Hand-over after the visit to a chain of home-improvement stores.

They want a matt black three-blade ceiling fan with a light, for bedrooms and bathrooms. They sell 30,000 a year. It goes on the shelf as the 52 inch trade size, 1,321 mm across the blades.

**Room**
- Ceilings are 2.44 m high. No blade may pass lower than 2.1 m, and nothing may hang below 1.95 m.
- Some ceilings slope by up to 20 degrees, in any direction relative to the box.
- Rooms are damp, at about 25 °C. The fan runs all night.

**Fitting**
- It hangs from a 4 inch fan-rated box with two #10-32 screws, 70 or 89 mm apart, and must hide a ceiling hole of 140 mm.
- One fitter on a ladder needs both hands for the wires. Total mass under 10 kg.
- It must hold four times its own weight without permanent set.
- People dust the blades: 10 N down at a tip must do no harm.
- No screws may be seen from the floor.

**Use**
- 120 V, at most 100 W with the light on.
- 130 cubic metres of air a minute, measured below the fan. Three speeds, and in winter it should bring warm air down without a draught.
- Warm white light, at least 1,600 lm, dimmable.
- Worked from the bed, with no new wiring in the walls.

**Money and maker**
- Factory cost of 60 dollars or less, packed.
- The maker is a household metalware and appliance firm. It winds no motors, and its board shop handles only ordinary glass-epoxy laminate.

---

**Hanging level under a slope**

The ceiling settles the layout first. A rigid flange would tilt the blades with a 20 degree ceiling and blow at the wall. A single hinge would level them, but only if it lined up with the slope, and the box's screws decide how the bracket points. So I hang the rod from a ball in an open seat. Gravity sets it plumb in any direction, and the fitter can drop the ball in and let go while he wires.

The ball is 50 mm across, of glass-filled nylon, and lies on a bevel in a 2 mm steel bracket. A gap of 29 mm lets the 25.4 mm rod in sideways. The motor's reaction, about 1.5 N m, would twist the wires, so a key bent out of the bracket stands 4 mm deep in a groove of the ball. At 23 mm from the axis it takes 65 N.

The rod's length is squeezed from both sides. At 142 mm, the blade tip lies 210 mm below the ball's centre and 661 mm out. Under a 20 degree slope it rises to 661 sin 20 − 210 cos 20 = 29 mm above that centre, measured square to the ceiling. The ceiling is at 48 mm, so 19 mm remain, of which the pad on the tip takes 2. A 100 mm rod would put the tip at 68 mm, into the ceiling. A rod more than about 44 mm longer would bring the blades under 2.1 m.

Four times the weight is about 325 N. Each bracket foot takes 162 N at 17.5 mm from the outermost box screw. Over 44.5 × 2 mm of sheet that is 96 MPa, against 260 MPa where the bracket's HC260LA sheet starts to yield. Soft drawing steel starts at about 140 MPa, which would do here but not at the notches.

**A motor whose middle stands still**

The light hangs under the motor and needs three wires. If the shaft turned, they would need slip rings. I therefore hold the shaft and stator still and let the outside turn. The leads run through the hollow shaft, and the blades bolt straight to the lower motor cover.

A brushless motor would draw less, but it needs an inverter. An induction motor at 59 W plus 24 W of light makes 83 W, inside the 100 W, so the cost aim decides for induction. Since the maker winds nothing, stator and rotor come as a set: a 153 mm ring, 20 mm thick, with a 0.35 mm air gap. At 141 rpm, 1.5 N m is 22 W at the blades, which leaves 37 W as heat. Vents in both covers and slots in the housing let it out.

The covers are die-cast aluminium, which gives bosses, vents and bearing pockets in one shot. The seats for rotor and bearing are then turned in one chucking, because the air gap depends on their being concentric. The rotor hangs on the upper 6203 bearing; the lower one floats on a wave washer.

The steel shaft is turned and ground. It screws into a die-cast coupling, which is pinned to the rod. A cone-point screw stands in a groove across the shaft's thread, so the thread above the groove cannot pass it in either direction of running.

Leads must never touch the turning cover, so a fixed sheet tray catches them, with the housing as its lid. The run capacitor and a slide switch hang from that lid. The switch swaps the ends of the auxiliary winding and reverses the fan for winter. A bought radio receiver fits in the bracket and, with its handset, gives speeds and dimming without wall wiring.

**Blades that hide their own screws**

Wooden blades on steel arms would swell in bathrooms and leave the arms' screws in view. I mould the blades in PC/ABS and paint them. At 90,000 a year one blade mould pays. Pitch is 13 to 14 degrees over the outer half, and the chord grows to 144 mm at the tip. At 240 mm from the axis the blade is 110 mm wide and 4.2 mm thick: 10 N × 410 mm gives 13 MPa even if I count it as flat. PC/ABS bears about 50.

Each root deepens into a hollow third of the hub, so the blades meet at seams and cover most of the motor's side. PC/ABS creeps under a screw, so three steel sleeves in each root, 0.1 mm shorter than the floor is thick, take the preload. A 2 mm steel plate underneath spreads it toward the root's webs. The screws disappear above the light pan.

**Light and sheet metal**

Aluminium-core laminate is out of this maker's reach. I use 0.8 mm FR4 taped over its whole back to a 1.5 mm aluminium holder. With 24 W over 146 cm², the laminate costs about 4 K at 0.3 W/mK; 1.6 mm board would double that. The LEDs run from the mains through a linear regulator, with no separate driver. That saves money and costs steadiness, as the check shows. A clear polycarbonate guard keeps fingers off the live board, because the glass shade twists off.

The motor set alone weighs 2.85 kg of the permitted 10, so the shells are thin: canopy, coupling cover, housing and pan are deep drawn from 0.8 mm steel and powder coated. Drawing asks for generous radii, and holes pierced afterwards. The canopy's screws sit close to the rod, under a twist-on trim ring.

**Putting it together**

In the factory, the stator is pressed on the shaft, the leads are threaded, the covers close round the rotor, and adapter plate, tray, coupling and housing follow. The light is built as a closed unit. On site, ball, canopy, trim ring and coupling cover go on the rod, and the rod is pinned in the coupling. The bracket goes on the box, the ball in the bracket, then the receiver and canopy. Blades come next, since their screws are reached from below. The light hangs on two started screws and is locked by a third; the shade twists on last.

**Check against the brief**

- Sweep: met, 1,321 mm.
- Blade height: met, 2.14 m under a 2.44 m ceiling. That is 10 mm over 7 ft. With a rod of 152 mm, a rule of a full 7 ft would leave nothing for sag, and unfilled PC/ABS sags a little with age. A new blade's own 2.5 N, spread over 480 mm, already bends it 6 to 7 mm, so whether 10 is enough is to be tested.
- Lowest point: met, 413 mm below the ceiling, or 2.03 m above the floor.
- Slope: to be tested at 20 degrees. The 17 mm above the tip pad is gone once the fan hangs 1.5 degrees off plumb, and friction in the ball may hold it there. If it does, the rod must grow: 2.1 m under the blades allows 44 mm more, less their sag, and a full 7 ft hardly any. The ball swings 27 degrees, but the pads touch at about 21.5; steeper ceilings need a longer rod.
- Box screws: met, closed slots span 70 to 89 mm. Ceiling hole: met, the canopy is 165 mm across.
- Hands free for wiring: met by the open seat.
- Mass: met, 8.3 kg.
- Four times the weight: to be tested. The feet hold by the sum above; with the rod far off square, soft drawing steel would take a set of a few microns at the bracket's notches. The bracket is therefore of HC260LA sheet, which yields at 260 MPa and costs a little more.
- 10 N at a tip: to be tested. The blade itself holds by the sum above, but the root is not worked out. The push also swings the fan on its ball, so under a 20 degree slope a tip on the high side can touch the ceiling. Each tip therefore carries a soft silicone pad, 10 mm across and 3 mm thick, on its upper leading corner.
- Hidden screws: met from the floor. From a gallery above, a few show on the housing.
- Power: met, 83 W at 120 V.
- Air: missed. I estimate 85 cubic metres a minute through the blades themselves; the figure below the fan includes air drawn along by the jet. That would have to add 45, more than I count on. The blades must be reshaped to move more air from the same 22 W, so their pitch, twist and chord have to be worked out anew and the air measured: a tenth more from the present shape, turned faster, takes a third more power, or 59 × 1.33 + 24 = 102 W with the light.
- Speeds and handset: met by the receiver. Reversing: missed from the bed, as the switch is at the fan. Will the stores accept that twice a year, or pay for a receiver that reverses? Whether winter running is free of draught is to be tested.
- Light: 1,600 lm, colour and dimming to be tested. I expect 20 to 25 W at 120 V, but only about 15 W on 108 V mains, so it dims noticeably there. 1,600 lm from 15 W would take 107 lm/W through the shade; if the stores want that on low mains too, a dimmable constant-current driver must replace the linear regulator.
- Damp: to be tested. Nothing is sealed; coatings and overlapping covers do the work.
- All-night heat: to be tested. I estimate 77 °C at the motor covers in a 25 °C room, and 82 °C in a 30 °C room. ABS roots would bear only 80 °C, so the blades are moulded in PC/ABS, which bears about 95 °C but costs more.
- Cost: not costed. The induction motor, mains-fed LEDs, thin drawn shells and single blade mould serve it.

**Still open**

The model that follows has neither the reshaped blades nor a receiver that reverses.
- Release waits for: the blades' new shape, and the stores' answers on reversing and on light at low mains.
- It then waits for the costing, for the strength of the blade's root to be worked out, and for every test named above, on a fan with the new blades.

design.py (build123d, millimetres) builds the pieces and their assembly, and ends with product, the parts list, where each made piece names the folder of its shop programs. Its other words: bodies: what moves as one, the first standing still; joins: how the copies of a body hold; joints: a tree, each at 0 in the pose drawn; holds_by: the pair that keeps a setting, or hand, or load; lifts_off: kept on by its weight, or free to be pulled out; stops: copies that meet at the end of a range; cables: drawn only; order: each copy with the way it comes from, and how far; show: about six seconds of the product at work; stands: false if it is held, hung or bolted down; mounted: what a wall, door or bench holds; yearly: how many are made in a year; spec: the ratings, loads, sizes and flows of such a product; turn: leaves its place by turning. Part 1 of 2:

FILE: design.py
"""Three-blade 52 inch ceiling fan with an LED light, on a ball-hung downrod."""
from math import cos, radians, sin, tan

from build123d import *


# Heights in the product
CEILING = 413
CANOPY_Z = 350
COVER_Z = 254
HOUSING_Z = 198
TRAY_Z = 188
ROOT_Z = 122

# Drawn shells: the outside as (radius, height, corner radius), from the middle of the floor to the rim
SHELL = 0.8
CANOPY = [(0, 0, 0), (46, 0, 36), (65, 14.5, 40), (77, 40, 110), (82.5, CEILING - 1 - CANOPY_Z, 0)]
COUPLING_COVER = [(0, 0, 0), (34, 0, 2.8), (34, HOUSING_Z + 0.2 - COVER_Z, 0)]
HOUSING = [(0, 0, 0), (84, 0, 4), (88, -33, 0)]
TRAY = [(0, 0, 0), (26, 0, 4), (33, -6.5, 4), (63, -6.5, 3), (63.5, HOUSING_Z - SHELL - 0.5 - TRAY_Z, 0)]
PAN = [(0, 0, 0), (79, 0, 6), (89, 6.5, 6), (99.5, 6.5, 4), (105.5, -29, 14), (117, -40, 0)]
CLEAR = {3: 3.4, 4: 4.5, 5: 5.5}
PAN_HEADS, BUTTON_HEAD = {3: (5.6, 2.4), 4: (8, 3.1), 5: (9.5, 3.7)}, (7.6, 2.2)

# Hanger bracket. It stands on four tapped collars, clear of the canopy's curve
BRACKET_T, BRACKET_BEND_R, COLLAR_H = 2, 1.5, 0.8
SEAT_Z = CANOPY_Z + SHELL + COLLAR_H
BRACKET_H = CEILING - SEAT_Z
ARM_X, ARM_W, FOOT_X, FOOT_R = 26, 50, 54, 5
SEAT_D, BEVEL_D, BEVEL_ANGLE, SEAT_GAP = 42.6, 44.2, 60, 29
FLOOR_X = 24
FLOOR_BACK = [(FLOOR_X, ARM_W / 2), (FLOOR_X, 30), (16, 37)]
FLOOR_FRONT = [(FLOOR_X, -ARM_W / 2), (FLOOR_X, -33), (20, -33), (SEAT_GAP / 2, -27)]  # flared, to lead the rod in
BOX_SCREWS = (70, 89)  # spacings of the two #10-32 screws of a 4 inch fan-rated outlet box
KEY_W, KEY_X, KEY_WINDOW = 4.8, 21, 9.5
EARTH_Y, EARTH_Z, WIRE_CLIP_Z = 15, 22, 30
RECEIVER, RECEIVER_Z, RECEIVER_SCREW_Y = (48, 100, 20), 388, (15, -15)
RECEIVER_SCREW_Z = RECEIVER_Z + RECEIVER[2] / 2
CANOPY_SCREW_R, CANOPY_SCREW_ANGLES, CANOPY_TWIST = 31, (52, 128, 232, 308), 18

# Trim ring
RING_D, RING_BORE, RING_H, RING_WALL, RING_GAP = 74, 48, 4.5, 1.5, 0.5
HOOK_X, HOOK_W, HOOK_POST, HOOK_L, HOOK_T, RING_TWIST = 33.8, 3, 2, 6, 1.7, 8
HOOK_GAP = SHELL + 0.15  # room for the canopy's coat
PIP_R, PIP_D, PIP_H, PIP_ANGLES = 32, 2.4, 0.7, (32, 212)

# Downrod and ball
ROD_D, ROD_WALL, ROD_L = 25.4, 2, 142.4
ROD_BORE = 25.8
BALL_R, BALL_TOP, BALL_WALL, CHEEK_TOP = 25, 7.5, 3, 13.5
BALL_Z = SEAT_Z + BRACKET_T + BALL_R / sin(radians(BEVEL_ANGLE / 2)) - BEVEL_D / 2 / tan(radians(BEVEL_ANGLE / 2))
KEY_ROOT = BALL_Z - SEAT_Z - BRACKET_T / 2 - BRACKET_BEND_R  # the key stands level with the ball's centre
GROOVE_W, GROOVE_X = 6.2, 17.8
ROD_Z = BALL_Z + BALL_TOP - ROD_L
PIN_D, PIN_HOLE, PIN_INSET, BALL_PIN_L = 6, 6.2, 9, 35
ROD_SCREW_INSET, BALL_SCREW_ANGLE, ROD_EARTH_ANGLE = 5.5, 215, 145
SWING = 27

# Coupling
FLANGE_Z = HOUSING_Z - SHELL
FLANGE_D, FLANGE_T, GATE_PAD = 68, 5, (2.6, 6, 2)
HUB_Z, CHAMBER_Z, WEB_Z = TRAY_Z + SHELL - FLANGE_Z, 18.5, 14
SOCKET_H, SOCKET_DEPTH, SOCKET_R, SOCKET_FOOT_R = 54, 21.5, 17.3, 18.5
DUCT_X, DUCT, DUCT_TOP, TRENCH_W, TRENCH_H = 13.5, (7.8, 10), 26, 12, 3.5
CLEVIS_Z = ROD_Z + PIN_INSET - FLANGE_Z
CLAMP_Z, CLAMP_ANGLES, CLAMP_R = 48, (60, 120), 20.5
HOUSING_SCREW_R, HOUSING_SCREW_ANGLES, HOUSING_HOLE = 28.5, (30, 150, 270), 46
GROMMET_HOLE = 32

# Motor
ROTOR_D, STATOR_D, STACK, AIR_GAP = 153, 127, 20, 0.35
BEARING_BORE, BEARING_D, BEARING_W = 17, 40, 12  # 6203, shielded and greased, with C3 clearance for the press fits
ROOT_FLOOR, ROOT_INNER_R, ROOT_SLOPE = 3.5, 58, tan(radians(1.2))  # the blades' floors have draft, and the lower cover is coned to match
MOTOR_Z = ROOT_Z + ROOT_FLOOR
SHOULDER, RIM, BEARING_FLOOR, HUB_END = 16, 22, -5, -8  # heights in a cover
CORE_Z = MOTOR_Z + SHOULDER + STACK / 2
BEARING_Z = STACK / 2 + SHOULDER - BEARING_FLOOR - BEARING_W
WAVE_H = 1.5  # the upper bearing carries the rotor; the lower one floats on a wave washer
LOW_BEARING_Z = WAVE_H - BEARING_Z
TIGHT_SEAT, SLIDING_SEAT, ROTOR_SEAT = BEARING_D - 0.02, BEARING_D + 0.02, ROTOR_D + 0.03
COVER_R, BOLT_R, TIE_ANGLES = 79, 70, (15, 105, 195, 285)
VENT_R, VENT_D = 42, 16
BLADE_ANGLES, ROOT_SCREW_ANGLES = (0, 120, 240), (-30, 0, 30)
BLADE_SCREW_ANGLES = [blade + screw for blade in BLADE_ANGLES for screw in ROOT_SCREW_ANGLES]
UPPER_BOSSES, LOWER_BOSSES = [-angle for angle in TIE_ANGLES], [*TIE_ANGLES, *BLADE_SCREW_ANGLES]
STATOR_BORE = 22
JOURNAL_D, STATOR_SEAT = BEARING_BORE + 0.01, STATOR_BORE + 0.05  # m5 and u6
COLLAR_D, NECK_D, SHANK_D = 24, 21.8, 16.8
TOP_BORE, LOW_BORE, BORE_STEP = 8, 6.5, 1.5
TOP_THREAD, TOP_PITCH, TOP_LENGTH, TOP_RELIEF, TOP_SPIGOT = 14, 1.5, 26, 11.8, 0.7
LOW_THREAD, LOW_PITCH, LOW_LENGTH, LOW_RELIEF, SPIGOT, LOW_FLAT = 12, 1, 13, 10.5, 2, 5
TOP_SHOULDER, LOW_SHOULDER = TRAY_Z - CORE_Z, -36
STATOR_HOLE = (6.5, 14.5)  # for the leads: diameter and height
# The lock screw's cone wedges in a groove across the shaft's thread, so that this cannot back out however the coupling comes to stand
LOCK_NECK_D, LOCK_NECK_Z, LOCK_NECK_W = TOP_RELIEF, 20, 2
LOCK_D, LOCK_L, LOCK_POINT, LOCK_GAP, LOCK_ANGLE = 5, 12, 1.2, 0.2, 270
LOCK_Z = TRAY_Z + LOCK_NECK_Z + LOCK_NECK_W + LOCK_GAP - LOCK_POINT / 2 - FLANGE_Z
SWITCH_Y, SWITCH_SCREW_X, SWITCH_THROW = 50, 14, 4
CAPACITOR_Y, CAPACITOR_EAR_X = -46.5, 24
STUD_X = 54
AIR_SLOTS, AIR_SLOT_W, AIR_SLOT_R = 18, 5, (67, 75)

# Blade. A row is an arc across it: x and half width of the two edges, heights of the leading and the trailing edge, x and height of the middle
SEAM = 59.8
ROOT_R, ROOT_H, MOTOR_ROOM_R = 99, 40, 81
WEB_Y = (-36, 0, 36)
# A steel plate carries each root out under its webs, and the screws clamp it on steel sleeves
BLADE_PLATE_R, BLADE_PLATE_ANGLE, BLADE_PLATE_T = (59, 85.5), 40, 2
SLEEVE_D, SLEEVE_L, SLEEVE_HOLE = 8, 3.65, 7.92
GATE_X, GATE_D, GATE_Z = 188, 6, 26.5  # the sprue is drilled off the top, down to this height
TIP_PAD, TIP_PAD_AT, TIP_PAD_LEAN = (10, 3), (650.5, -63.5, 32.5), -3.3  # on the upper leading corner, should it touch a sloping ceiling


def rim(r, z):
    """The row that lies on a circle round the hub."""
    return r * cos(radians(SEAM)), r * sin(radians(SEAM)), z, z, r, z


UNDERSIDE = [rim(ROOT_R, 0), (75, 73.5, 10, 2, 113, 5.5), (110, 60.5, 21, 4.5, 134, 12.5), (160, 53.5, 27, 5.5, 171, 19.5), (240, 55, 29, 4, 242, 22.5),
             (340, 59, 30, 2, 340, 22.5), (445, 63, 30, -0.5, 445, 21.5), (550, 66.5, 30, -3, 550, 20.5), (657, 70, 29.5, -5, 657, 19.5)]
TOPSIDE = [rim(91, ROOT_H), (72, 68, 37, 34, 106, 36.5), (108, 57.5, 35, 22, 130, 32), (160, 52.5, 33, 11, 170, 28), (240, 54.5, 33.2, 8.3, 242, 26.8),
           (340, 58.7, 34, 6, 340, 26.5), (445, 62.7, 33.8, 3.3, 445, 25.3), (550, 66.2, 33.5, 0.5, 550, 24), (656.8, 69.7, 32.8, -1.7, 656.8, 22.8)]
# The root's hollow: how far along the blade it reaches, and how far it lies inside the skin at leading edge, middle and trailing edge
HOLLOW, INSET = 0.185, 0.965
FLOOR_LIFTS = [(ROOT_FLOOR + (ROOT_R * INSET - ROOT_INNER_R) * ROOT_SLOPE,) * 3, (2.2, 2, 3.5), (2.2, 2, 3.3), (2.2, 2, 3.9), (2.2, 1.7, 4.5), (2.2, 1.3, 4.9)]
HOLLOW_END = [(118, 56), (148, 49.5), (159, 45), (166, 41), (166, 36), (173, 36), (182, 15)]  # in plan; its core ends blunt here, 2 mm thick or more
ROOF_DROPS = [(-3, -3, -3), (-2.5, -2.2, -2.5), (-2.3, -2.1, -2), (-2.2, -2, -1), (-2.2, -2, 0), (-2.2, -2, 1)]

# Light
ADAPTER_D, ADAPTER_T, ADAPTER_HOLE = 76, 2.5, 12.4
ADAPTER_Z = CORE_Z + LOW_SHOULDER - ADAPTER_T
PAN_SCREW_R, PAN_KEY_ANGLES, PAN_LOCK_ANGLE, PAN_TWIST, PAN_HOLE = 28.5, (90, 210), 330, -20, 30
LIGHT_ANGLES = (*PAN_KEY_ANGLES, PAN_LOCK_ANGLE)
LIGHT_EARTH_R, LIGHT_EARTH_ANGLE = 26, 280
HOLDER_T, HOLDER_D, BEND_R, TAB_R, TAB_W, TAB_L, LIP_R = 1.5, 162, 2, 96.5, 20, 20, 90
HOLDER_Z = ADAPTER_Z - SHELL
TAPE_Z, TAPE_T = HOLDER_Z - HOLDER_T, 0.25
BOARD_D, BOARD_HOLE, BOARD_T, BOARD_SCREW_R, BOARD_SCREW_ANGLES = 156, 76, 0.8, 48, (30, 150, 270)
PLUG_R, PLUG_ANGLE, PLUG_H = 50, 120, 10
BOARD_Z = TAPE_Z - TAPE_T
GUARD_R, GUARD_BORE_R, GUARD_H, GUARD_WALL, GUARD_RIM, WELL_R = 80.2, 35, 25, 1.5, 0.4 - BOARD_T - TAPE_T, 3.8
PAD, PAD_R, PAD_SQUEEZE = (8, 18, 6), 85.5, 1.8
DOME_R, SHADE_Z, NECK_R, GLASS, NECK_TAPER = 139, 71, 89, 3.5, 6
NECK_Z = TAPE_Z - PAD[2] + PAD_SQUEEZE
# A lug of the shade, along the neck and above its lip: stop, seat, ridge and ramp
LUG_R, SHADE_TWIST, RIDGE = 94.5, 25, 1.2
SHADE_LUG = [(-19, 5.5), (-19, -6), (-11, -6), (-11, 0), (10.5, 0), (13, -RIDGE), (15, -RIDGE), (26, 3.5), (26, 5.5)]

ON_BASE = (Align.CENTER, Align.CENTER, Align.MIN)
HANGING = (Align.CENTER, Align.CENTER, Align.MAX)


def polar(r, angle, z=0):
    return r * cos(radians(angle)), r * sin(radians(angle)), z


def circle(r, angles, z=0):
    return [polar(r, angle, z) for angle in angles]


def radial(r, angle, z):
    """A place whose z axis points away from the fan's axis."""
    return Rot(0, 0, angle) * Pos(r, 0, z) * Rot(0, 90, 0)


def turned(points):
    """A body of revolution through (radius, height) or (radius, height, corner radius)."""
    with BuildPart() as body:
        with BuildSketch(Plane.XZ) as section:
            Polygon(*[point[:2] for point in points], align=None)
            for r, z, corner in [point for point in points if len(point) == 3]:
                fillet(section.vertices().sort_by_distance((r, z, 0))[0], corner)
        revolve(axis=Axis.Z)
    return body.part


def drawn(outside, trimmed=True):
    """A round shell of sheet, with its rim trimmed level."""
    rim_z = outside[-1][1]
    with BuildPart() as shell:
        with BuildSketch(Plane.XZ):
            with BuildLine():
                FilletPolyline(*[row[:2] for row in outside], radius=[row[2] for row in outside[1:-1]])
                offset(amount=SHELL, side=Side.LEFT if rim_z > 0 else Side.RIGHT)
            make_face()
        revolve(axis=Axis.Z)
        if trimmed:
            split(bisect_by=Plane.XY.offset(rim_z), keep=Keep.BOTTOM if rim_z > 0 else Keep.TOP)
    return shell.part


def keyholes(r, angles, twist, head):
    """Slots for M4 screws that are already started; their heads pass at the far end."""
    with BuildSketch() as holes:
        for angle in angles:
            SlotArc(Edge.make_three_point_arc(*circle(r, (angle, angle + twist / 2, angle + twist))), CLEAR[4])
            with Locations(polar(r, angle + twist)):
                Circle(head / 2 + 0.4)
    return holes.sketch


def round_bends(sketch, corners):
    for x, z, r in corners:
        fillet(sketch.vertices().sort_by_distance((x, z, 0))[0], r)


def make_hanger_bracket():
    t, r, outer, key_z = BRACKET_T, BRACKET_BEND_R, ARM_X + BRACKET_T, KEY_ROOT + BRACKET_BEND_R
    with BuildPart() as bracket:
        with BuildSketch(Plane.XZ) as hat:
            Polygon((0, 0), (outer, 0), (outer, BRACKET_H - t), (FOOT_X, BRACKET_H - t), (FOOT_X, BRACKET_H),
                    (ARM_X, BRACKET_H), (ARM_X, t), (0, t), align=None)
            round_bends(hat, [(outer, 0, r + t), (ARM_X, t, r), (outer, BRACKET_H - t, r), (ARM_X, BRACKET_H, r + t)])
            mirror(about=Plane.YZ)
        extrude(amount=ARM_W / 2, both=True)
        fillet(bracket.edges().filter_by(Axis.Z).filter_by(lambda edge: edge.length < 2 * t), FOOT_R)
        with BuildSketch():
            Polygon((0, FLOOR_FRONT[-1][1]), *FLOOR_FRONT[::-1], *FLOOR_BACK, (0, FLOOR_BACK[-1][1]), align=None)
            mirror(about=Plane.YZ)
        extrude(amount=t)
        # The ball's bevelled seat, open toward the front for the rod
        with Locations((0, 0, t)):
            CounterSinkHole(SEAT_D / 2, BEVEL_D / 2, t + 0.1, BEVEL_ANGLE)
            with Locations(*circle(CANOPY_SCREW_R, CANOPY_SCREW_ANGLES)):
                Hole(2, t)
            Box(SEAT_GAP, 2 * ARM_W, t, align=(Align.CENTER, Align.MAX, Align.MAX), mode=Mode.SUBTRACT)
        with Locations(*circle(CANOPY_SCREW_R, CANOPY_SCREW_ANGLES, -COLLAR_H)):
            add(make_ring(4, 4 + t, COLLAR_H))
        # Closed slots for the box screws
        with BuildSketch(Plane.XY.offset(BRACKET_H)):
            with GridLocations(sum(BOX_SCREWS) / 2, 0, 2, 1):
                SlotCenterToCenter((BOX_SCREWS[1] - BOX_SCREWS[0]) / 2, CLEAR[5])
        extrude(amount=-t, mode=Mode.SUBTRACT)
        # The key for the ball's groove is bent in from a window
        with Locations((ARM_X, 0, KEY_ROOT)):
            Box(t, KEY_W + 2 * t, KEY_WINDOW, align=(Align.MIN, Align.CENTER, Align.MIN), mode=Mode.SUBTRACT)
        with BuildSketch(Plane.XZ) as key:
            Polygon((ARM_X, KEY_ROOT - 1), (outer, KEY_ROOT - 1), (outer, key_z + t), (KEY_X, key_z + t), (KEY_X, key_z), (ARM_X, key_z), align=None)
            round_bends(key, [(outer, key_z + t, r + t), (ARM_X, key_z, r)])
        extrude(amount=KEY_W / 2, both=True)
        with Locations(Pos(0, EARTH_Y) * radial(outer, 180, EARTH_Z)):
            Hole(2, t)
        with Locations(*[Pos(0, y) * radial(outer, 0, RECEIVER_SCREW_Z - SEAT_Z) for y in RECEIVER_SCREW_Y]):
            Hole(CLEAR[4] / 2, t)
    return bracket.part


CANOPY_HOLES = [(RING_BORE, (0, 0, 0)), *[(PIP_D, at) for at in circle(PIP_R, PIP_ANGLES)]]


def canopy_slots():
    """Four keyholes, and two slots for the trim ring's hooks."""
    with BuildSketch() as slots:
        with Locations(*[Rot(0, 0, angle) * Pos(HOOK_X + HOOK_W / 2 + 0.6, 0.1) for angle in (0, 180)]):
            Rectangle(HOOK_W + 1.6, HOOK_L + 1.3, align=Align.MAX)
        add(keyholes(CANOPY_SCREW_R, CANOPY_SCREW_ANGLES, CANOPY_TWIST, BUTTON_HEAD[0]))
    return slots.sketch


def make_canopy():
    with BuildPart() as canopy:
        add(drawn(CANOPY))
        for d, at in CANOPY_HOLES:
            with Locations(at):
                Hole(d / 2)
        extrude(canopy_slots(), 2 * SHELL, both=True, mode=Mode.SUBTRACT)
    return canopy.part


def make_trim_ring():
    inner, outer, floor = RING_BORE / 2, RING_D / 2, RING_WALL - RING_H
    with BuildPart() as ring:
        add(turned([(inner + 0.1, -RING_H), (outer - 0.1, -RING_H), (outer, -RING_GAP), (outer - RING_WALL + 0.1, -RING_GAP), (outer - RING_WALL, floor),
                    (inner + RING_WALL, floor), (inner + RING_WALL - 0.1, 0), (inner, 0)]))
        fillet(ring.faces().sort_by(Axis.Z)[0].edges(), 0.8)
        # Two hooks turn over the canopy's floor, and two pips close beside them then drop into its holes
        with BuildSketch(Plane.YZ.offset(HOOK_X - HOOK_W / 2)):
            Polygon((-HOOK_POST, floor), (HOOK_L - HOOK_POST, floor), (HOOK_L - HOOK_POST, -RING_GAP), (0, -RING_GAP), (0, HOOK_GAP), (2, HOOK_GAP),
                    (HOOK_L - HOOK_POST, HOOK_GAP + 0.3), (HOOK_L - HOOK_POST, SHELL + HOOK_T), (-HOOK_POST, SHELL + HOOK_T), align=None)
        hook = extrude(amount=HOOK_W)
        with Locations((HOOK_X + HOOK_W / 2, -HOOK_POST, floor)):
            pad = Box(0.8, HOOK_L, -floor - RING_GAP, align=Align.MIN)
        add([Rot(0, 0, 180) * hook, Rot(0, 0, 180) * pad])
        with Locations(*circle(PIP_R, PIP_ANGLES)):
            Cone(PIP_D / 2, PIP_D / 2 - 0.1, -floor, align=HANGING)
            Cone(PIP_D / 2 - 0.1, PIP_D / 2 - 0.1 - PIP_H, PIP_H, align=ON_BASE)
    return ring.part


def ball_outside():
    with BuildPart() as ball:
        Sphere(BALL_R)
        # The top is flat but for the groove's cheeks, which keep the key at the full swing
        with BuildSketch(Plane.XY.offset(BALL_TOP)):
            Circle(BALL_R + 1)
            with Locations((GROOVE_X - 2.3, 0)):
                Rectangle(15, GROOVE_W + 4.3, align=(Align.MIN, Align.CENTER), mode=Mode.SUBTRACT)
        extrude(amount=BALL_R, taper=-1, mode=Mode.SUBTRACT)
        split(bisect_by=Plane.XY.offset(CHEEK_TOP), keep=Keep.BOTTOM)
        with BuildSketch():
            with Locations((GROOVE_X, 0)):
                Rectangle(10, GROOVE_W, align=(Align.MIN, Align.CENTER))
        extrude(amount=BALL_R, both=True, taper=-1, mode=Mode.SUBTRACT)
    return ball.part

def ball_moulding():
    tube_r, inside_r = ROD_BORE / 2 + BALL_WALL, BALL_R - BALL_WALL
    with BuildPart() as pockets:
        with BuildSketch(Plane.XZ):
            with BuildLine():
                Polyline((inside_r, 0), (inside_r + 0.2, BALL_TOP), (tube_r - 0.15, BALL_TOP), (tube_r + 0.2, -13), (17.8, -13))
                RadiusArc((17.8, -13), (inside_r, 0), -inside_r - 1)
            make_face()
        revolve(axis=Axis.Z)
        # Four ribs, and the wall behind the groove
        for length, width, x in ((2 * BALL_R, 2, 0), (2, 2 * BALL_R, 0), (10, GROOVE_W + 4.5, GROOVE_X + 2.6)):
            with BuildSketch(Plane.XY.offset(BALL_TOP)):
                with Locations((x, 0)):
                    Rectangle(length, width)
            extrude(amount=-BALL_R, taper=-0.7, mode=Mode.SUBTRACT)
    with BuildPart() as notches:
        with BuildSketch(Plane.XZ):
            with Locations((0, BALL_TOP - PIN_INSET + (PIN_HOLE - PIN_D) / 2)):
                Circle(PIN_HOLE / 2)
                Polygon((-PIN_HOLE / 2, 0), (PIN_HOLE / 2, 0), (PIN_HOLE / 2 + 0.2, PIN_INSET), (-PIN_HOLE / 2 - 0.2, PIN_INSET), align=None)
        extrude(amount=inside_r, both=True)
        Cone(BALL_PIN_L / 2 + 0.6, BALL_PIN_L / 2 + 1, 2 * BALL_TOP, mode=Mode.INTERSECT)
    with BuildPart() as ball:
        add(ball_outside())
        add([pockets.part, notches.part], mode=Mode.SUBTRACT)
        with Locations((0, 0, BALL_TOP)):
            Cone(ROD_BORE / 2, ROD_BORE / 2 + 0.35, BALL_R + BALL_TOP, align=HANGING, mode=Mode.SUBTRACT)
        # Windows for the ball screw and the earth screw
        for angle, r in ((BALL_SCREW_ANGLE, tube_r + 1), (ROD_EARTH_ANGLE, 10)):
            with BuildSketch(Plane.YZ.rotated((0, 0, angle)).offset(r)):
                Polygon((-4.7, -3), (4.7, -3), (5, BALL_TOP), (-5, BALL_TOP), align=None)
            extrude(amount=BALL_R, mode=Mode.SUBTRACT)
    return ball.part


def make_hanger_ball():
    with BuildPart() as ball:
        add(ball_moulding())
        with Locations(radial(ROD_BORE / 2 + 1, BALL_SCREW_ANGLE, BALL_TOP - ROD_SCREW_INSET)):
            Cylinder(CLEAR[4] / 2, 8, mode=Mode.SUBTRACT)
    return ball.part


def make_downrod():
    with BuildPart() as rod:
        with BuildSketch():
            Circle(ROD_D / 2)
            Circle(ROD_D / 2 - ROD_WALL, mode=Mode.SUBTRACT)
        extrude(amount=ROD_L)
        with Locations(radial(0, 0, PIN_INSET), radial(0, 90, ROD_L - PIN_INSET)):
            Hole(PIN_HOLE / 2)
        with Locations(*[radial(ROD_D / 2, angle, ROD_L - ROD_SCREW_INSET) for angle in (BALL_SCREW_ANGLE, ROD_EARTH_ANGLE)]):
            Hole(2, 2 * ROD_WALL)
    return rod.part

def lead_way():
    """The leads' way from the chamber over the shaft, down a duct and out under the flange into the tray."""
    with BuildPart() as way:
        with BuildSketch(Plane.XY.offset(HUB_Z)):
            with Locations((DUCT_X, 0)):
                Rectangle(*DUCT)
        extrude(amount=DUCT_TOP - HUB_Z, taper=1.2)
        with BuildSketch(Plane.XY.offset(-FLANGE_T)):
            with Locations((DUCT_X - 0.5, 0)):
                Rectangle(FLANGE_D / 2 - DUCT_X + 3, TRENCH_W, align=(Align.MIN, Align.CENTER))
        extrude(amount=TRENCH_H, taper=5)
    return way.part


def coupling_casting():
    with BuildPart() as casting:
        add(turned([(5.9, HUB_Z), (10.3, HUB_Z), (11.1, WEB_Z, 1.2), (14.2, WEB_Z, 1.2), (15, -FLANGE_T), (FLANGE_D / 2, -FLANGE_T), (FLANGE_D / 2 - 0.2, 0),
                    (SOCKET_FOOT_R, 0, 1.5), (SOCKET_R, SOCKET_H), (12.6, SOCKET_H), (11.6, CHAMBER_Z, 1.5), (5.1, CHAMBER_Z)]))
        with BuildSketch(Plane.XY.offset(SOCKET_H)):
            with Locations(*[Rot(0, 0, angle) * Pos(CLAMP_R - 2.5, 0) for angle in CLAMP_ANGLES]):
                Rectangle(5, 9)
        extrude(amount=-SOCKET_H, taper=-1)
        with BuildSketch(Plane.XY.offset(DUCT_TOP + 3)):
            with Locations((DUCT_X + DUCT[0] / 2, 0)):
                Rectangle(5, DUCT[1] + 5)
        extrude(amount=-DUCT_TOP - 3, taper=-1)
        with BuildSketch(Plane.XY.offset(WEB_Z + 0.5)):
            with Locations(polar(12.5, LOCK_ANGLE)):
                Rectangle(9, 8)
        extrude(amount=-7, taper=2)
        with Locations((1 - FLANGE_D / 2, 0, -FLANGE_T)):
            Box(*GATE_PAD, align=ON_BASE)
        add(lead_way(), mode=Mode.SUBTRACT)
    return casting.part


def make_coupling():
    with BuildPart() as coupling:
        add(coupling_casting())
        with Locations((0, 0, SOCKET_H)):
            Hole(ROD_BORE / 2, SOCKET_DEPTH)
            Hole(TOP_THREAD / 2, SOCKET_H - HUB_Z)
        with Locations(*circle(HOUSING_SCREW_R, HOUSING_SCREW_ANGLES)):
            Hole(2, FLANGE_T)
        with Locations(radial(0, 0, CLEVIS_Z)):
            Hole(PIN_HOLE / 2)
        with Locations(*[radial(CLAMP_R + 2, angle, CLAMP_Z) for angle in CLAMP_ANGLES]):
            Hole(2.5, 12)
        with Locations(radial(SOCKET_FOOT_R, LOCK_ANGLE, LOCK_Z)):
            Hole(LOCK_D / 2, 14)
    return coupling.part


TRAY_HOLE = TOP_THREAD + 0.2


def make_wiring_tray():
    """Stands still between the leads and the turning motor, with the housing as its lid."""
    with BuildPart() as tray:
        add(drawn(TRAY))
        Hole(TRAY_HOLE / 2)
    return tray.part


def make_coupling_cover():
    with BuildPart() as cover:
        add(drawn(COUPLING_COVER))
        Hole(GROMMET_HOLE / 2)
    return cover.part


HOUSING_HOLES = [(HOUSING_HOLE, (0, 0, 0)), *[(CLEAR[4], at) for at in circle(HOUSING_SCREW_R, HOUSING_SCREW_ANGLES)],
                 (CLEAR[4], (CAPACITOR_EAR_X, CAPACITOR_Y, 0)), (CLEAR[4], (STUD_X, 0, 0)),
                 *[(CLEAR[3], (s * SWITCH_SCREW_X, SWITCH_Y, 0)) for s in (1, -1)]]
SWITCH_SLOT = 8


def make_upper_housing():
    with BuildPart() as housing:
        add(drawn(HOUSING))
        for d, at in HOUSING_HOLES:
            with Locations(at):
                Hole(d / 2)
        with BuildSketch():
            with Locations((0, SWITCH_Y)):
                SlotCenterToCenter(SWITCH_THROW + 2, SWITCH_SLOT)
            with PolarLocations(sum(AIR_SLOT_R) / 2, AIR_SLOTS):  # the motor's air leaves here
                SlotCenterToCenter(AIR_SLOT_R[1] - AIR_SLOT_R[0], AIR_SLOT_W)
        extrude(amount=-SHELL, mode=Mode.SUBTRACT)
    return housing.part


# Each end of the shaft as (diameter, height), from its tip to the collar, and its reliefs as (diameter, shoulder, width)
NECK_FOOT = TOP_SHOULDER + LOCK_NECK_Z
TOP_END = [(TOP_THREAD - 2, TOP_SHOULDER + TOP_LENGTH), (TOP_THREAD, TOP_SHOULDER + TOP_LENGTH - 1),
           (TOP_THREAD, TOP_SHOULDER), (SHANK_D, TOP_SHOULDER), (SHANK_D, BEARING_Z + BEARING_W + 1), (JOURNAL_D, BEARING_Z + BEARING_W), (JOURNAL_D, BEARING_Z),
           (NECK_D, BEARING_Z), (NECK_D, STACK / 2 + 1), (STATOR_SEAT, STACK / 2), (STATOR_SEAT, -STACK / 2), (COLLAR_D, -STACK / 2)]
LOW_END = [(LOW_RELIEF, LOW_SHOULDER - LOW_LENGTH), (LOW_THREAD, LOW_SHOULDER - LOW_LENGTH + 0.75), (LOW_THREAD, LOW_SHOULDER), (SHANK_D, LOW_SHOULDER),
           (SHANK_D, LOW_BEARING_Z - BEARING_W - 1), (JOURNAL_D, LOW_BEARING_Z - BEARING_W), (JOURNAL_D, LOW_BEARING_Z), (COLLAR_D, LOW_BEARING_Z)]
TOP_RELIEFS = [(21.4, -STACK / 2, 2), (16.4, BEARING_Z, 2), (TOP_RELIEF, TOP_SHOULDER + TOP_SPIGOT, 3), (LOCK_NECK_D, NECK_FOOT, LOCK_NECK_W)]
LOW_RELIEFS = [(LOW_RELIEF, LOW_SHOULDER - SPIGOT, -2), (16.4, LOW_BEARING_Z, -2)]


def make_shaft():
    """All leads leave by its ends, so that the bearings pass over them."""
    bore = [(TOP_BORE, TOP_END[0][1]), (TOP_BORE, BORE_STEP), (LOW_BORE, BORE_STEP - (TOP_BORE - LOW_BORE) / 2 * tan(radians(20))), (LOW_BORE, LOW_END[0][1])]
    with BuildPart() as shaft:
        with BuildSketch(Plane.XZ):
            Polygon(*[(d / 2, z) for d, z in [*LOW_END, *TOP_END[::-1], *bore]], align=None)
            for d, z, width in TOP_RELIEFS + LOW_RELIEFS:
                with Locations((d / 2, z + width / 2)):
                    Rectangle(COLLAR_D, abs(width), align=(Align.MIN, Align.CENTER), mode=Mode.SUBTRACT)
            with Locations((LOCK_NECK_D / 2, NECK_FOOT)):
                Polygon((0, 0), (2, -2), (2, LOCK_NECK_W + 2), (0, LOCK_NECK_W), align=None, mode=Mode.SUBTRACT)
        revolve(axis=Axis.Z)
        with Locations(radial(COLLAR_D / 2, 0, STATOR_HOLE[1])):
            Hole(STATOR_HOLE[0] / 2, COLLAR_D / 2)
        # The flat that keys the adapter plate
        with Locations((LOW_FLAT, 0, LOW_SHOULDER)):
            Box(LOW_THREAD, LOW_THREAD, LOW_LENGTH, align=(Align.MIN, Align.CENTER, Align.MAX), mode=Mode.SUBTRACT)
    return shaft.part


def cover_face(slope):
    """The cover's outer face, from the hub to the wall."""
    return [(23.8, 0, 1.5), (ROOT_INNER_R, 0), (COVER_R, (COVER_R - ROOT_INNER_R) * slope, 1)]


def cover_casting(boss_angles, slope):
    hub_top = BEARING_FLOOR + BEARING_W
    with BuildPart() as casting:
        add(turned([(14, HUB_END), (23.4, HUB_END, 1.5), *cover_face(slope), (COVER_R + 0.8, RIM), (76, RIM), (75, 3, 1.5), (24.2, 3, 1.5), (23.9, hub_top),
                    (19.7, hub_top), (19.2, BEARING_FLOOR + 0.4, 0.8), (14.3, BEARING_FLOOR + 0.4)]))
        with BuildSketch(Plane.XY.offset(2)):
            with Locations(*[Rot(0, 0, angle) * Pos(BOLT_R + 1.5, 0) for angle in boss_angles]):
                SlotOverall(14, 11.5)
        extrude(amount=SHOULDER - 1.5, taper=2)
        with PolarLocations(VENT_R, 6):
            Cone(VENT_D / 2, VENT_D / 2 + 0.3, 3, align=ON_BASE, mode=Mode.SUBTRACT)
        with Locations(*circle(BOLT_R, boss_angles)):
            Cone(1.4, 1.9, SHOULDER + 0.5, align=ON_BASE, mode=Mode.SUBTRACT)
    return casting.part


def motor_cover(boss_angles, slope, bearing_seat, hole):
    with BuildPart() as cover:
        add(cover_casting(boss_angles, slope))
        for d, z in ((ROTOR_SEAT, SHOULDER), (bearing_seat, BEARING_FLOOR)):
            with Locations((0, 0, z)):
                Cylinder(d / 2, RIM, align=ON_BASE, mode=Mode.SUBTRACT)
        with Locations(*circle(BOLT_R, boss_angles)):
            Hole(hole / 2, SHOULDER)
    return cover.part


def make_upper_motor_cover():
    return motor_cover(UPPER_BOSSES, 0, TIGHT_SEAT, CLEAR[5])


def make_lower_motor_cover():
    return motor_cover(LOWER_BOSSES, ROOT_SLOPE, SLIDING_SEAT, 5)


def across(rows, steps, reach=1):
    """Points on the leading edge, the middle line and the trailing edge, at even steps from the root outward."""
    points = [((x, -half, lead), (mid_x, 0, mid), (x, half, trail)) for x, half, lead, trail, mid_x, mid in rows]
    guides = [Edge.make_spline(list(line)) for line in zip(*points)]
    return [[guide @ (reach * k / steps) for guide in guides] for k in range(steps + 1)]


def wing(under, over, slope=0):
    """A solid lofted through pairs of arcs, and closed toward the axis as a sector of the hub that opens by a slope."""
    line = Edge.make_line
    arcs = [[Edge.make_three_point_arc(*points) for points in pair] for pair in zip(under, over)]
    skin = Shell.make_loft([Wire([low, line(low @ 1, high @ 1), high, line(high @ 0, low @ 0)]) for low, high in arcs])
    low, high = arcs[0]
    foot, head = (0, 0, low.arc_center.Z - slope * low.radius), (0, 0, high.arc_center.Z + slope * high.radius)
    sectors = [Face.revolve(line(centre, arc @ 0), 2 * SEAM, Axis.Z) for centre, arc in ((foot, low), (head, high))]
    seams = [Face(Wire.make_polygon([foot, low @ end, high @ end, head])) for end in (0, 1)]
    return Solid(Shell([*skin.faces(), *sectors, *seams, Face.make_surface_from_curves(*arcs[-1])])).fix()


def blade_outside():
    return wing(across(UNDERSIDE, 30), across(TOPSIDE, 30))


def blade_room():
    """The hollow of the root between its webs, and the room for the motor."""
    def inside(rows, lifts):
        return [[(p.X * INSET, p.Y * INSET, p.Z + lift) for p, lift in zip(*step)] for step in zip(across(rows, len(lifts) - 1, HOLLOW), lifts)]

    with BuildPart() as room:
        add(wing(inside(UNDERSIDE, FLOOR_LIFTS), inside(TOPSIDE, ROOF_DROPS), ROOT_SLOPE))
        with BuildSketch():
            Polygon(*[(x, -y) for x, y in HOLLOW_END[::-1]], (118, -80), (250, -80), (250, 80), (118, 80), *HOLLOW_END, align=None)
            with Locations(*[(70, y) for y in WEB_Y]):
                Polygon((0, -0.6), (130, -1.75), (130, 1.75), (0, 0.6), align=None)
            Circle(MOTOR_ROOM_R + 0.5, mode=Mode.SUBTRACT)
        extrude(amount=ROOT_H, mode=Mode.SUBTRACT)
        add(turned([(0, 0), (ROOT_INNER_R, 0), (ROOT_INNER_R, ROOT_H / 2), (MOTOR_ROOM_R, ROOT_H / 2), (MOTOR_ROOM_R, ROOT_H), (0, ROOT_H)]))
    return room.part


def make_blade():
    with BuildPart() as blade:
        add(blade_outside())
        add(blade_room(), mode=Mode.SUBTRACT)
        with Locations(*circle(BOLT_R, ROOT_SCREW_ANGLES)):
            Hole(SLEEVE_HOLE / 2, 2 * ROOT_FLOOR)
        with Locations((GATE_X, 0, GATE_Z)):
            add(turned([(0, -GATE_D / 2 * tan(radians(31))), (GATE_D / 2, 0), (GATE_D / 2, GATE_D), (0, GATE_D)]), mode=Mode.SUBTRACT)
    return blade.part


def make_blade_plate():
    inner, outer = BLADE_PLATE_R
    with BuildPart() as plate:
        with BuildSketch() as sector:
            Circle(outer)
            Circle(inner, mode=Mode.SUBTRACT)
            Polygon((0, 0), *circle(2 * outer, (-BLADE_PLATE_ANGLE, BLADE_PLATE_ANGLE)), align=None, mode=Mode.INTERSECT)
            fillet(sector.vertices().filter_by(lambda corner: abs(corner.Y) > 1), 5)
        extrude(amount=-BLADE_PLATE_T)
        with Locations(*circle(BOLT_R, ROOT_SCREW_ANGLES)):
            Hole(CLEAR[5] / 2)
    return plate.part


PAN_HOLES = [(PAN_HOLE, (0, 0, 0)), (CLEAR[4], polar(PAN_SCREW_R, PAN_LOCK_ANGLE)), *[(CLEAR[3], at) for at in circle(BOARD_SCREW_R, BOARD_SCREW_ANGLES)]]
HOLDER_HOLES = [*PAN_HOLES, (4, polar(LIGHT_EARTH_R, LIGHT_EARTH_ANGLE))]
BOARD_SCREWS = circle(BOARD_SCREW_R, [-angle for angle in BOARD_SCREW_ANGLES])  # as seen from the lit side


def pan_keyholes():
    return keyholes(PAN_SCREW_R, PAN_KEY_ANGLES, PAN_TWIST, PAN_HEADS[4][0])


def adapter_hole():
    with BuildSketch() as hole:
        Circle(ADAPTER_HOLE / 2)
        split(bisect_by=Plane.YZ.offset(LOW_FLAT + 0.15), keep=Keep.BOTTOM)
    return hole.sketch


def make_adapter_plate():
    with BuildPart() as plate:
        with BuildSketch():
            Circle(ADAPTER_D / 2)
            add(adapter_hole(), mode=Mode.SUBTRACT)
        extrude(amount=ADAPTER_T)
        with Locations(*circle(PAN_SCREW_R, LIGHT_ANGLES)):
            Hole(2)
    return plate.part


def make_light_pan():
    with BuildPart() as pan:
        add(drawn(PAN))
        for d, at in PAN_HOLES:
            with Locations(at):
                Hole(d / 2)
        extrude(pan_keyholes(), 2 * SHELL, both=True, mode=Mode.SUBTRACT)
    return pan.part


def make_shade_holder():
    """Spreads the board's heat into the pan, and carries the shade on three lips."""
    t = HOLDER_T
    with BuildPart() as arm:
        with BuildSketch(Plane.XZ) as bent:
            Polygon((0, 0), (0, -t), (TAB_R, -t), (TAB_R, t - TAB_L), (LIP_R, t - TAB_L), (LIP_R, -TAB_L), (TAB_R + t, -TAB_L), (TAB_R + t, 0), align=None)
            round_bends(bent, [(TAB_R, -t, BEND_R), (TAB_R + t, 0, BEND_R + t), (TAB_R, t - TAB_L, BEND_R), (TAB_R + t, -TAB_L, BEND_R + t)])
        extrude(amount=TAB_W / 2, both=True)
    with BuildPart() as holder:
        Cylinder(HOLDER_D / 2, t, align=HANGING)
        add([Rot(0, 0, angle) * arm.part for angle in LIGHT_ANGLES])
        for d, at in HOLDER_HOLES:
            with Locations(at):
                Hole(d / 2)
        extrude(pan_keyholes(), 2 * t, both=True, mode=Mode.SUBTRACT)
    return holder.part


def board_ring(thickness):
    with BuildPart() as ring:
        with BuildSketch():
            Circle(BOARD_D / 2)
            Circle(BOARD_HOLE / 2, mode=Mode.SUBTRACT)
            with Locations(*BOARD_SCREWS):
                Circle(1.6, mode=Mode.SUBTRACT)
        extrude(amount=thickness)
    return ring.part


def make_led_board():
    return board_ring(BOARD_T)


def guard_form(inset):
    """The LED guard as a solid, to its outside or to its inside, with a well for each screw."""
    top, floor = GUARD_H - inset, GUARD_WALL - inset
    with BuildPart() as form:
        add(turned([(GUARD_BORE_R + inset, GUARD_RIM), (GUARD_R - inset, GUARD_RIM), (GUARD_R - inset - 0.9, top, 6 - inset),
                    (GUARD_BORE_R + inset + 0.9, top, 3 - inset)]))
        with Locations(*[Pos(at) * Pos(0, 0, floor) for at in BOARD_SCREWS]):
            Cone(WELL_R + inset, WELL_R + inset + 0.5, top - floor, align=ON_BASE, mode=Mode.SUBTRACT)
    return form.part


def guard_notch():
    """Where the board's two leads pass the guard's inner wall."""
    with BuildPart() as notch:
        with BuildSketch(Plane.XY.offset(GUARD_RIM)):
            with Locations(Rot(0, 0, PLUG_ANGLE) * Pos(GUARD_BORE_R + GUARD_WALL / 2, 0)):
                Rectangle(4, 6)
        extrude(amount=2.8, taper=5)
    return notch.part


def make_led_guard():
    """Keeps fingers off the live board, and leads the shade's neck in; the pan's screws are reached through its middle."""
    with BuildPart() as guard:
        add(guard_form(0))
        add([guard_form(GUARD_WALL), guard_notch()], mode=Mode.SUBTRACT)
        with Locations(*BOARD_SCREWS):
            Hole(CLEAR[3] / 2)
    return guard.part

# Bought parts


def shade_form(wall):
    with BuildPart() as form:
        with BuildSketch(Plane.XZ) as section:
            with Locations((0, DOME_R)):
                Circle(DOME_R - wall)
            Rectangle(DOME_R, SHADE_Z - wall, align=Align.MIN, mode=Mode.INTERSECT)
            fillet(section.vertices().sort_by(Axis.X)[-1], 4.5 - wall)
            Polygon((0, SHADE_Z - wall), (NECK_R - wall, SHADE_Z - wall), (NECK_R - wall, NECK_Z - NECK_TAPER), (NECK_R - wall - 3.3, NECK_Z), (0, NECK_Z), align=None)
        revolve(axis=Axis.Z)
    return form.part


def make_shade():
    """Its neck, with three bayonet lugs."""
    with BuildPart() as lug:
        with BuildSketch(Plane.YZ):
            with Locations((0, HOLDER_Z - TAB_L + HOLDER_T)):
                Polygon(*SHADE_LUG, align=None)
        extrude(amount=LUG_R + 1)
        Cylinder(LUG_R, NECK_Z, rotation=(0, 0, 180), align=ON_BASE, mode=Mode.INTERSECT)
    with BuildPart() as shade:
        add([shade_form(0), *[Rot(0, 0, angle) * lug.part for angle in LIGHT_ANGLES]])
        add(shade_form(GLASS), mode=Mode.SUBTRACT)
    return shade.part


def make_tip_pad():
    """A flat soft disc, drawn as it clings to the blade's curve."""
    d, t = TIP_PAD
    with BuildPart() as pad:
        with Locations(Pos(TIP_PAD_AT) * Rot(TIP_PAD_LEAN, 0, 0) * Pos(0, 0, t)):
            Cylinder(d / 2, t + 1, align=HANGING)
        add(blade_outside(), mode=Mode.SUBTRACT)
    return pad.part


def make_block(size, align=Align.CENTER):
    with BuildPart() as block:
        Box(*size, align=align)
    return block.part


def make_ring(bore, outside, height):
    with BuildPart() as ring:
        Cylinder(outside / 2, height, align=ON_BASE)
        Hole(bore / 2)
    return ring.part


def make_stator():
    with BuildPart() as stator:
        Cylinder(STATOR_D / 2, STACK)
        Hole(STATOR_BORE / 2)
        with BuildSketch(Plane.XZ):
            with Locations((41, 0), (55, 0)):
                RectangleRounded(13, STACK + 22, 5)
        revolve(axis=Axis.Z)
    return stator.part


def make_rotor():
    with BuildPart() as rotor:
        Cylinder(ROTOR_D / 2, STACK)
        chamfer(rotor.edges().filter_by(GeomType.CIRCLE), 0.5)
        Hole(STATOR_D / 2 + AIR_GAP)
        with Locations(*circle(BOLT_R, TIE_ANGLES)):
            Hole(CLEAR[5] / 2)
    return rotor.part


def make_screw(d, length, head=None):
    across, high = head or PAN_HEADS[d]
    with BuildPart() as screw:
        Cylinder(across / 2, high, align=ON_BASE)
        fillet(screw.edges().sort_by(Axis.Z)[-1], high / 2)
        Cylinder(d / 2, length, align=HANGING)
    return screw.part


def make_pin(d, length):
    with BuildPart() as pin:
        Cylinder(d / 2, length, align=ON_BASE)
    return pin.part


def make_lock_screw():
    return turned([(0, 0), (LOCK_POINT / 2, 0), (LOCK_D / 2, (LOCK_D - LOCK_POINT) / 2), (LOCK_D / 2, LOCK_L), (0, LOCK_L)])


def make_nut(d, flats, high):
    with BuildPart() as nut:
        with BuildSketch():
            RegularPolygon(flats / 2, 6, major_radius=False)
            Circle(d / 2, mode=Mode.SUBTRACT)
        extrude(amount=high)
    return nut.part


CLEVIS_HEAD_X, CLEVIS_L, CLIP_AT, CLIP_GROOVE, CLIP_T = 17.6, 40, 35.8, 5, 0.7


def make_clevis_pin():
    with BuildPart() as pin:
        Cylinder(5, 2, align=ON_BASE)
        Cylinder(PIN_D / 2, CLEVIS_L, align=HANGING)
        with Locations((0, 0, -CLIP_AT)):
            Cylinder(PIN_D / 2, CLIP_T + 0.05, align=HANGING, mode=Mode.SUBTRACT)
            Cylinder(CLIP_GROOVE / 2, CLIP_T + 0.05, align=HANGING)
    return pin.part

def make_clip():
    with BuildPart() as clip:
        add(make_ring(CLIP_GROOVE, 11, CLIP_T))
        Box(11, 4.1, 2, align=(Align.MIN, Align.CENTER, Align.CENTER), mode=Mode.SUBTRACT)
    return clip.part


def make_grommet():
    bore, neck, lip = ROD_D / 2 - 0.4, GROMMET_HOLE / 2, GROMMET_HOLE / 2 + 2.5
    return turned([(bore, 1.5), (lip, 1.5), (lip, 0), (neck, 0), (neck, -SHELL), (lip, -SHELL), (lip, -SHELL - 1.5), (bore, -SHELL - 1.5)])


BUSH_FLANGE = 1


def make_bush(hole, length):
    r = hole / 2
    barbs = [point for z in (-1, -3) for point in ((r, z), (r + 0.25, z), (r, z - 1.5))]
    return turned([(r - 0.6, BUSH_FLANGE), (r + 0.75, BUSH_FLANGE), (r + 0.75, 0), (r, 0), *barbs, (r, -length), (r - 0.6, -length)])


def make_wave_washer():
    """Three waves, 3 mm high when free, drawn 0.2 higher than they sit."""
    t = 0.5
    swing = (WAVE_H + 0.2 - t) / 2
    rims = [Edge.make_spline([polar(r, angle, (WAVE_H - t) / 2 + swing * cos(radians(3 * angle))) for angle in range(0, 360, 10)], periodic=True)
            for r in (16.5, 19.5)]
    return Solid.extrude(Face.make_surface_from_curves(*rims), (0, 0, t))


WIRE_EYE_Y = 3.5


def make_wire_clip():
    with BuildPart() as clip:
        with Locations((0, 0.5)):
            Box(BRACKET_T + 4, 12, 6)
        Box(BRACKET_T, 6, 6, align=(Align.CENTER, Align.MAX, Align.CENTER), mode=Mode.SUBTRACT)
        with Locations(Pos(0, WIRE_EYE_Y) * Rot(0, 90, 0)):
            Hole(0.95)
    return clip.part


LUG_T, TOOTHED_T = 0.8, 0.5


def make_earth_lug():
    with BuildPart() as lug:
        with BuildSketch():
            Circle(4)
            Rectangle(11, 4, align=(Align.MAX, Align.CENTER))
            Circle(2.15, mode=Mode.SUBTRACT)
        extrude(amount=LUG_T)
        with Locations((-9, 0, 1.6)):
            Cylinder(1.6, 5, rotation=(0, 90, 0))
    return lug.part


RECEIVER_X, FAN_PLUG, LIGHT_PLUG = ARM_X - RECEIVER[0] / 2, (10, 14, 5.5), (18, 12, 6)  # the fan's plug passes the ball pin in the rod


def make_receiver():
    with BuildPart() as receiver:
        Box(*RECEIVER)
        fillet(receiver.edges().filter_by(Axis.Z), 4)
        with Locations(*[Pos(0, y) * radial(RECEIVER[0] / 2, 0, 0) for y in RECEIVER_SCREW_Y]):
            Hole(2, 8)
        with Locations((0, -RECEIVER[1] / 2, 0)):
            Box(FAN_PLUG[0] - 0.05, *FAN_PLUG[1:], mode=Mode.SUBTRACT)
    return receiver.part


def make_capacitor():
    with BuildPart() as capacitor:
        Box(37, 24, 14, align=HANGING)
        fillet(capacitor.edges().filter_by(Axis.Z), 2)
        with BuildSketch():
            with Locations((CAPACITOR_EAR_X - 5, 0)):
                SlotOverall(20, 10)
            with Locations((CAPACITOR_EAR_X, 0)):
                Circle(CLEAR[4] / 2, mode=Mode.SUBTRACT)
        extrude(amount=-2)
    return capacitor.part


def make_switch():
    with BuildPart() as switch:
        Box(22, 13, 10, align=HANGING)
        Box(2 * SWITCH_SCREW_X + 7, 9, 2, align=HANGING)
        with Locations((SWITCH_SCREW_X, 0), (-SWITCH_SCREW_X, 0)):
            Hole(1.5)
        with Locations((0, 0, -1)):
            Box(10 + SWITCH_THROW, 8.2, 4.1, align=HANGING, mode=Mode.SUBTRACT)
        Box(5.4 + SWITCH_THROW, 5.2, 1, align=HANGING, mode=Mode.SUBTRACT)
    return switch.part


def make_switch_slider():
    with BuildPart() as slider:
        with Locations((0, 0, -5.1)):
            Box(10, 8, 4, align=ON_BASE)
            Box(5, 5, 11, align=ON_BASE)
    return slider.part


FLIP = Rot(180, 0, 0)
SHAFT_TOP, SHAFT_END = TRAY_Z + TOP_LENGTH, CORE_Z + LOW_SHOULDER - LOW_LENGTH
ROD_SCREW_Z = ROD_Z + ROD_L - ROD_SCREW_INSET
BRACKET_EARTH = Pos(0, EARTH_Y) * radial(ARM_X + BRACKET_T, 180, SEAT_Z + EARTH_Z)
ROD_EARTH = radial(ROD_D / 2, ROD_EARTH_ANGLE, ROD_SCREW_Z)
HOUSING_EARTH = Pos(STUD_X, 0, FLANGE_Z) * FLIP
LIGHT_EARTH = Rot(0, 0, LIGHT_EARTH_ANGLE) * Pos(LIGHT_EARTH_R, 0, TAPE_Z) * FLIP
EARTHS = [BRACKET_EARTH, ROD_EARTH, HOUSING_EARTH, LIGHT_EARTH]
OVER_LUG = Pos(0, 0, LUG_T + TOOTHED_T)
WIRE_CLIP = Pos(-ARM_X - BRACKET_T / 2, ARM_W / 2, SEAT_Z + WIRE_CLIP_Z)
BEARING_PLACES = [Pos(0, 0, CORE_Z + BEARING_Z), Pos(0, 0, CORE_Z + LOW_BEARING_Z - BEARING_W)]
MOTOR_TOP, MOTOR_WASHER_T, BLADE_WASHER_T = 2 * CORE_Z - MOTOR_Z, 0.6, 1.2
FAN_PLUG_AT = Pos(RECEIVER_X, -RECEIVER[1] / 2, RECEIVER_SCREW_Z)
LIGHT_PLUG_ANGLE = 145
LIGHT_PLUG_AT = Rot(0, 0, LIGHT_PLUG_ANGLE) * Pos(24, 0, TAPE_Z - LIGHT_PLUG[2] / 2) * Rot(0, 0, 90)

if __name__ == "__main__":
    blade, tip_pad, blade_plate = make_blade(), make_tip_pad(), make_blade_plate()
    inner_ring, outer_ring = make_ring(BEARING_BORE, 24.4, BEARING_W), make_ring(24.9, BEARING_D, BEARING_W)
    assembly = Compound(children=[
        Pos(0, 0, SEAT_Z) * make_hanger_bracket(),  # Hanger bracket-1
        Pos(RECEIVER_X, 0, RECEIVER_SCREW_Z) * make_receiver(),  # Receiver-1
        *[Pos(0, y) * radial(ARM_X + BRACKET_T, 0, RECEIVER_SCREW_Z) * make_screw(4, 8, BUTTON_HEAD) for y in RECEIVER_SCREW_Y],  # Receiver screw
        FAN_PLUG_AT * make_block(FAN_PLUG),  # Fan plug-1
        *[place * make_earth_lug() for place in EARTHS],  # Earth lug
        *[place * Pos(0, 0, LUG_T) * make_ring(4.3, 8, TOOTHED_T) for place in EARTHS],  # Earth washer
        *[place * OVER_LUG * make_screw(4, 5) for place in (BRACKET_EARTH, ROD_EARTH)],  # Earth screw
        WIRE_CLIP * make_wire_clip(),  # Wire clip-1
        Pos(0, 0, CANOPY_Z) * make_canopy(),  # Canopy-1
        *[Pos(at) * FLIP * make_screw(4, 8, BUTTON_HEAD) for at in circle(CANOPY_SCREW_R, CANOPY_SCREW_ANGLES, CANOPY_Z)],  # Canopy screw
        Pos(0, 0, CANOPY_Z) * make_trim_ring(),  # Trim ring-1
        Pos(0, 0, BALL_Z) * make_hanger_ball(),  # Hanger ball-1
        radial(-BALL_PIN_L / 2, 90, ROD_Z + ROD_L - PIN_INSET) * make_pin(PIN_D, BALL_PIN_L),  # Ball pin-1
        radial(ROD_BORE / 2 + BALL_WALL, BALL_SCREW_ANGLE, ROD_SCREW_Z) * make_screw(4, 6),  # Ball screw-1
        Pos(0, 0, ROD_Z) * make_downrod(),  # Downrod-1
        Pos(0, 0, COVER_Z) * make_coupling_cover(),  # Coupling cover-1
        Pos(0, 0, COVER_Z) * make_grommet(),  # Grommet-1
        Pos(0, 0, FLANGE_Z) * make_coupling(),  # Coupling-1
        radial(CLEVIS_HEAD_X, 180, FLANGE_Z + CLEVIS_Z) * make_clevis_pin(),  # Clevis pin-1
        radial(CLIP_AT - CLEVIS_HEAD_X, 0, FLANGE_Z + CLEVIS_Z) * make_clip(),  # Pin clip-1
        *[radial(ROD_D / 2 + 10, angle, FLANGE_Z + CLAMP_Z) * make_screw(5, 10) for angle in CLAMP_ANGLES],  # Clamp screw
        radial(LOCK_NECK_D / 2 + LOCK_GAP, LOCK_ANGLE, FLANGE_Z + LOCK_Z) * make_lock_screw(),  # Lock screw-1
        Pos(0, 0, TRAY_Z) * make_wiring_tray(),  # Wiring tray-1
        Pos(0, 0, HOUSING_Z) * make_upper_housing(),  # Upper housing-1
        *[Pos(at) * make_screw(4, 6) for at in circle(HOUSING_SCREW_R, HOUSING_SCREW_ANGLES, HOUSING_Z)],  # Housing screw
        Pos(STUD_X, 0, HOUSING_Z) * make_screw(4, 8),  # Earth stud-1
        HOUSING_EARTH * OVER_LUG * make_nut(4, 7, 3.2),  # Earth nut-1
        Pos(0, CAPACITOR_Y, FLANGE_Z) * make_capacitor(),  # Run capacitor-1
        Pos(CAPACITOR_EAR_X, CAPACITOR_Y, HOUSING_Z) * make_screw(4, 10),  # Capacitor screw-1
        Pos(CAPACITOR_EAR_X, CAPACITOR_Y, FLANGE_Z - 2) * FLIP * make_nut(4, 7, 5),  # Capacitor nut-1
        Pos(0, SWITCH_Y, FLANGE_Z) * make_switch(),  # Reverse switch-1
        Pos(-SWITCH_THROW / 2, SWITCH_Y, FLANGE_Z) * make_switch_slider(),  # Switch slider-1
        *[Pos(x, SWITCH_Y, HOUSING_Z) * make_screw(3, 4) for x in (SWITCH_SCREW_X, -SWITCH_SCREW_X)],  # Switch screw
        Pos(0, 0, CORE_Z) * make_shaft(),  # Shaft-1
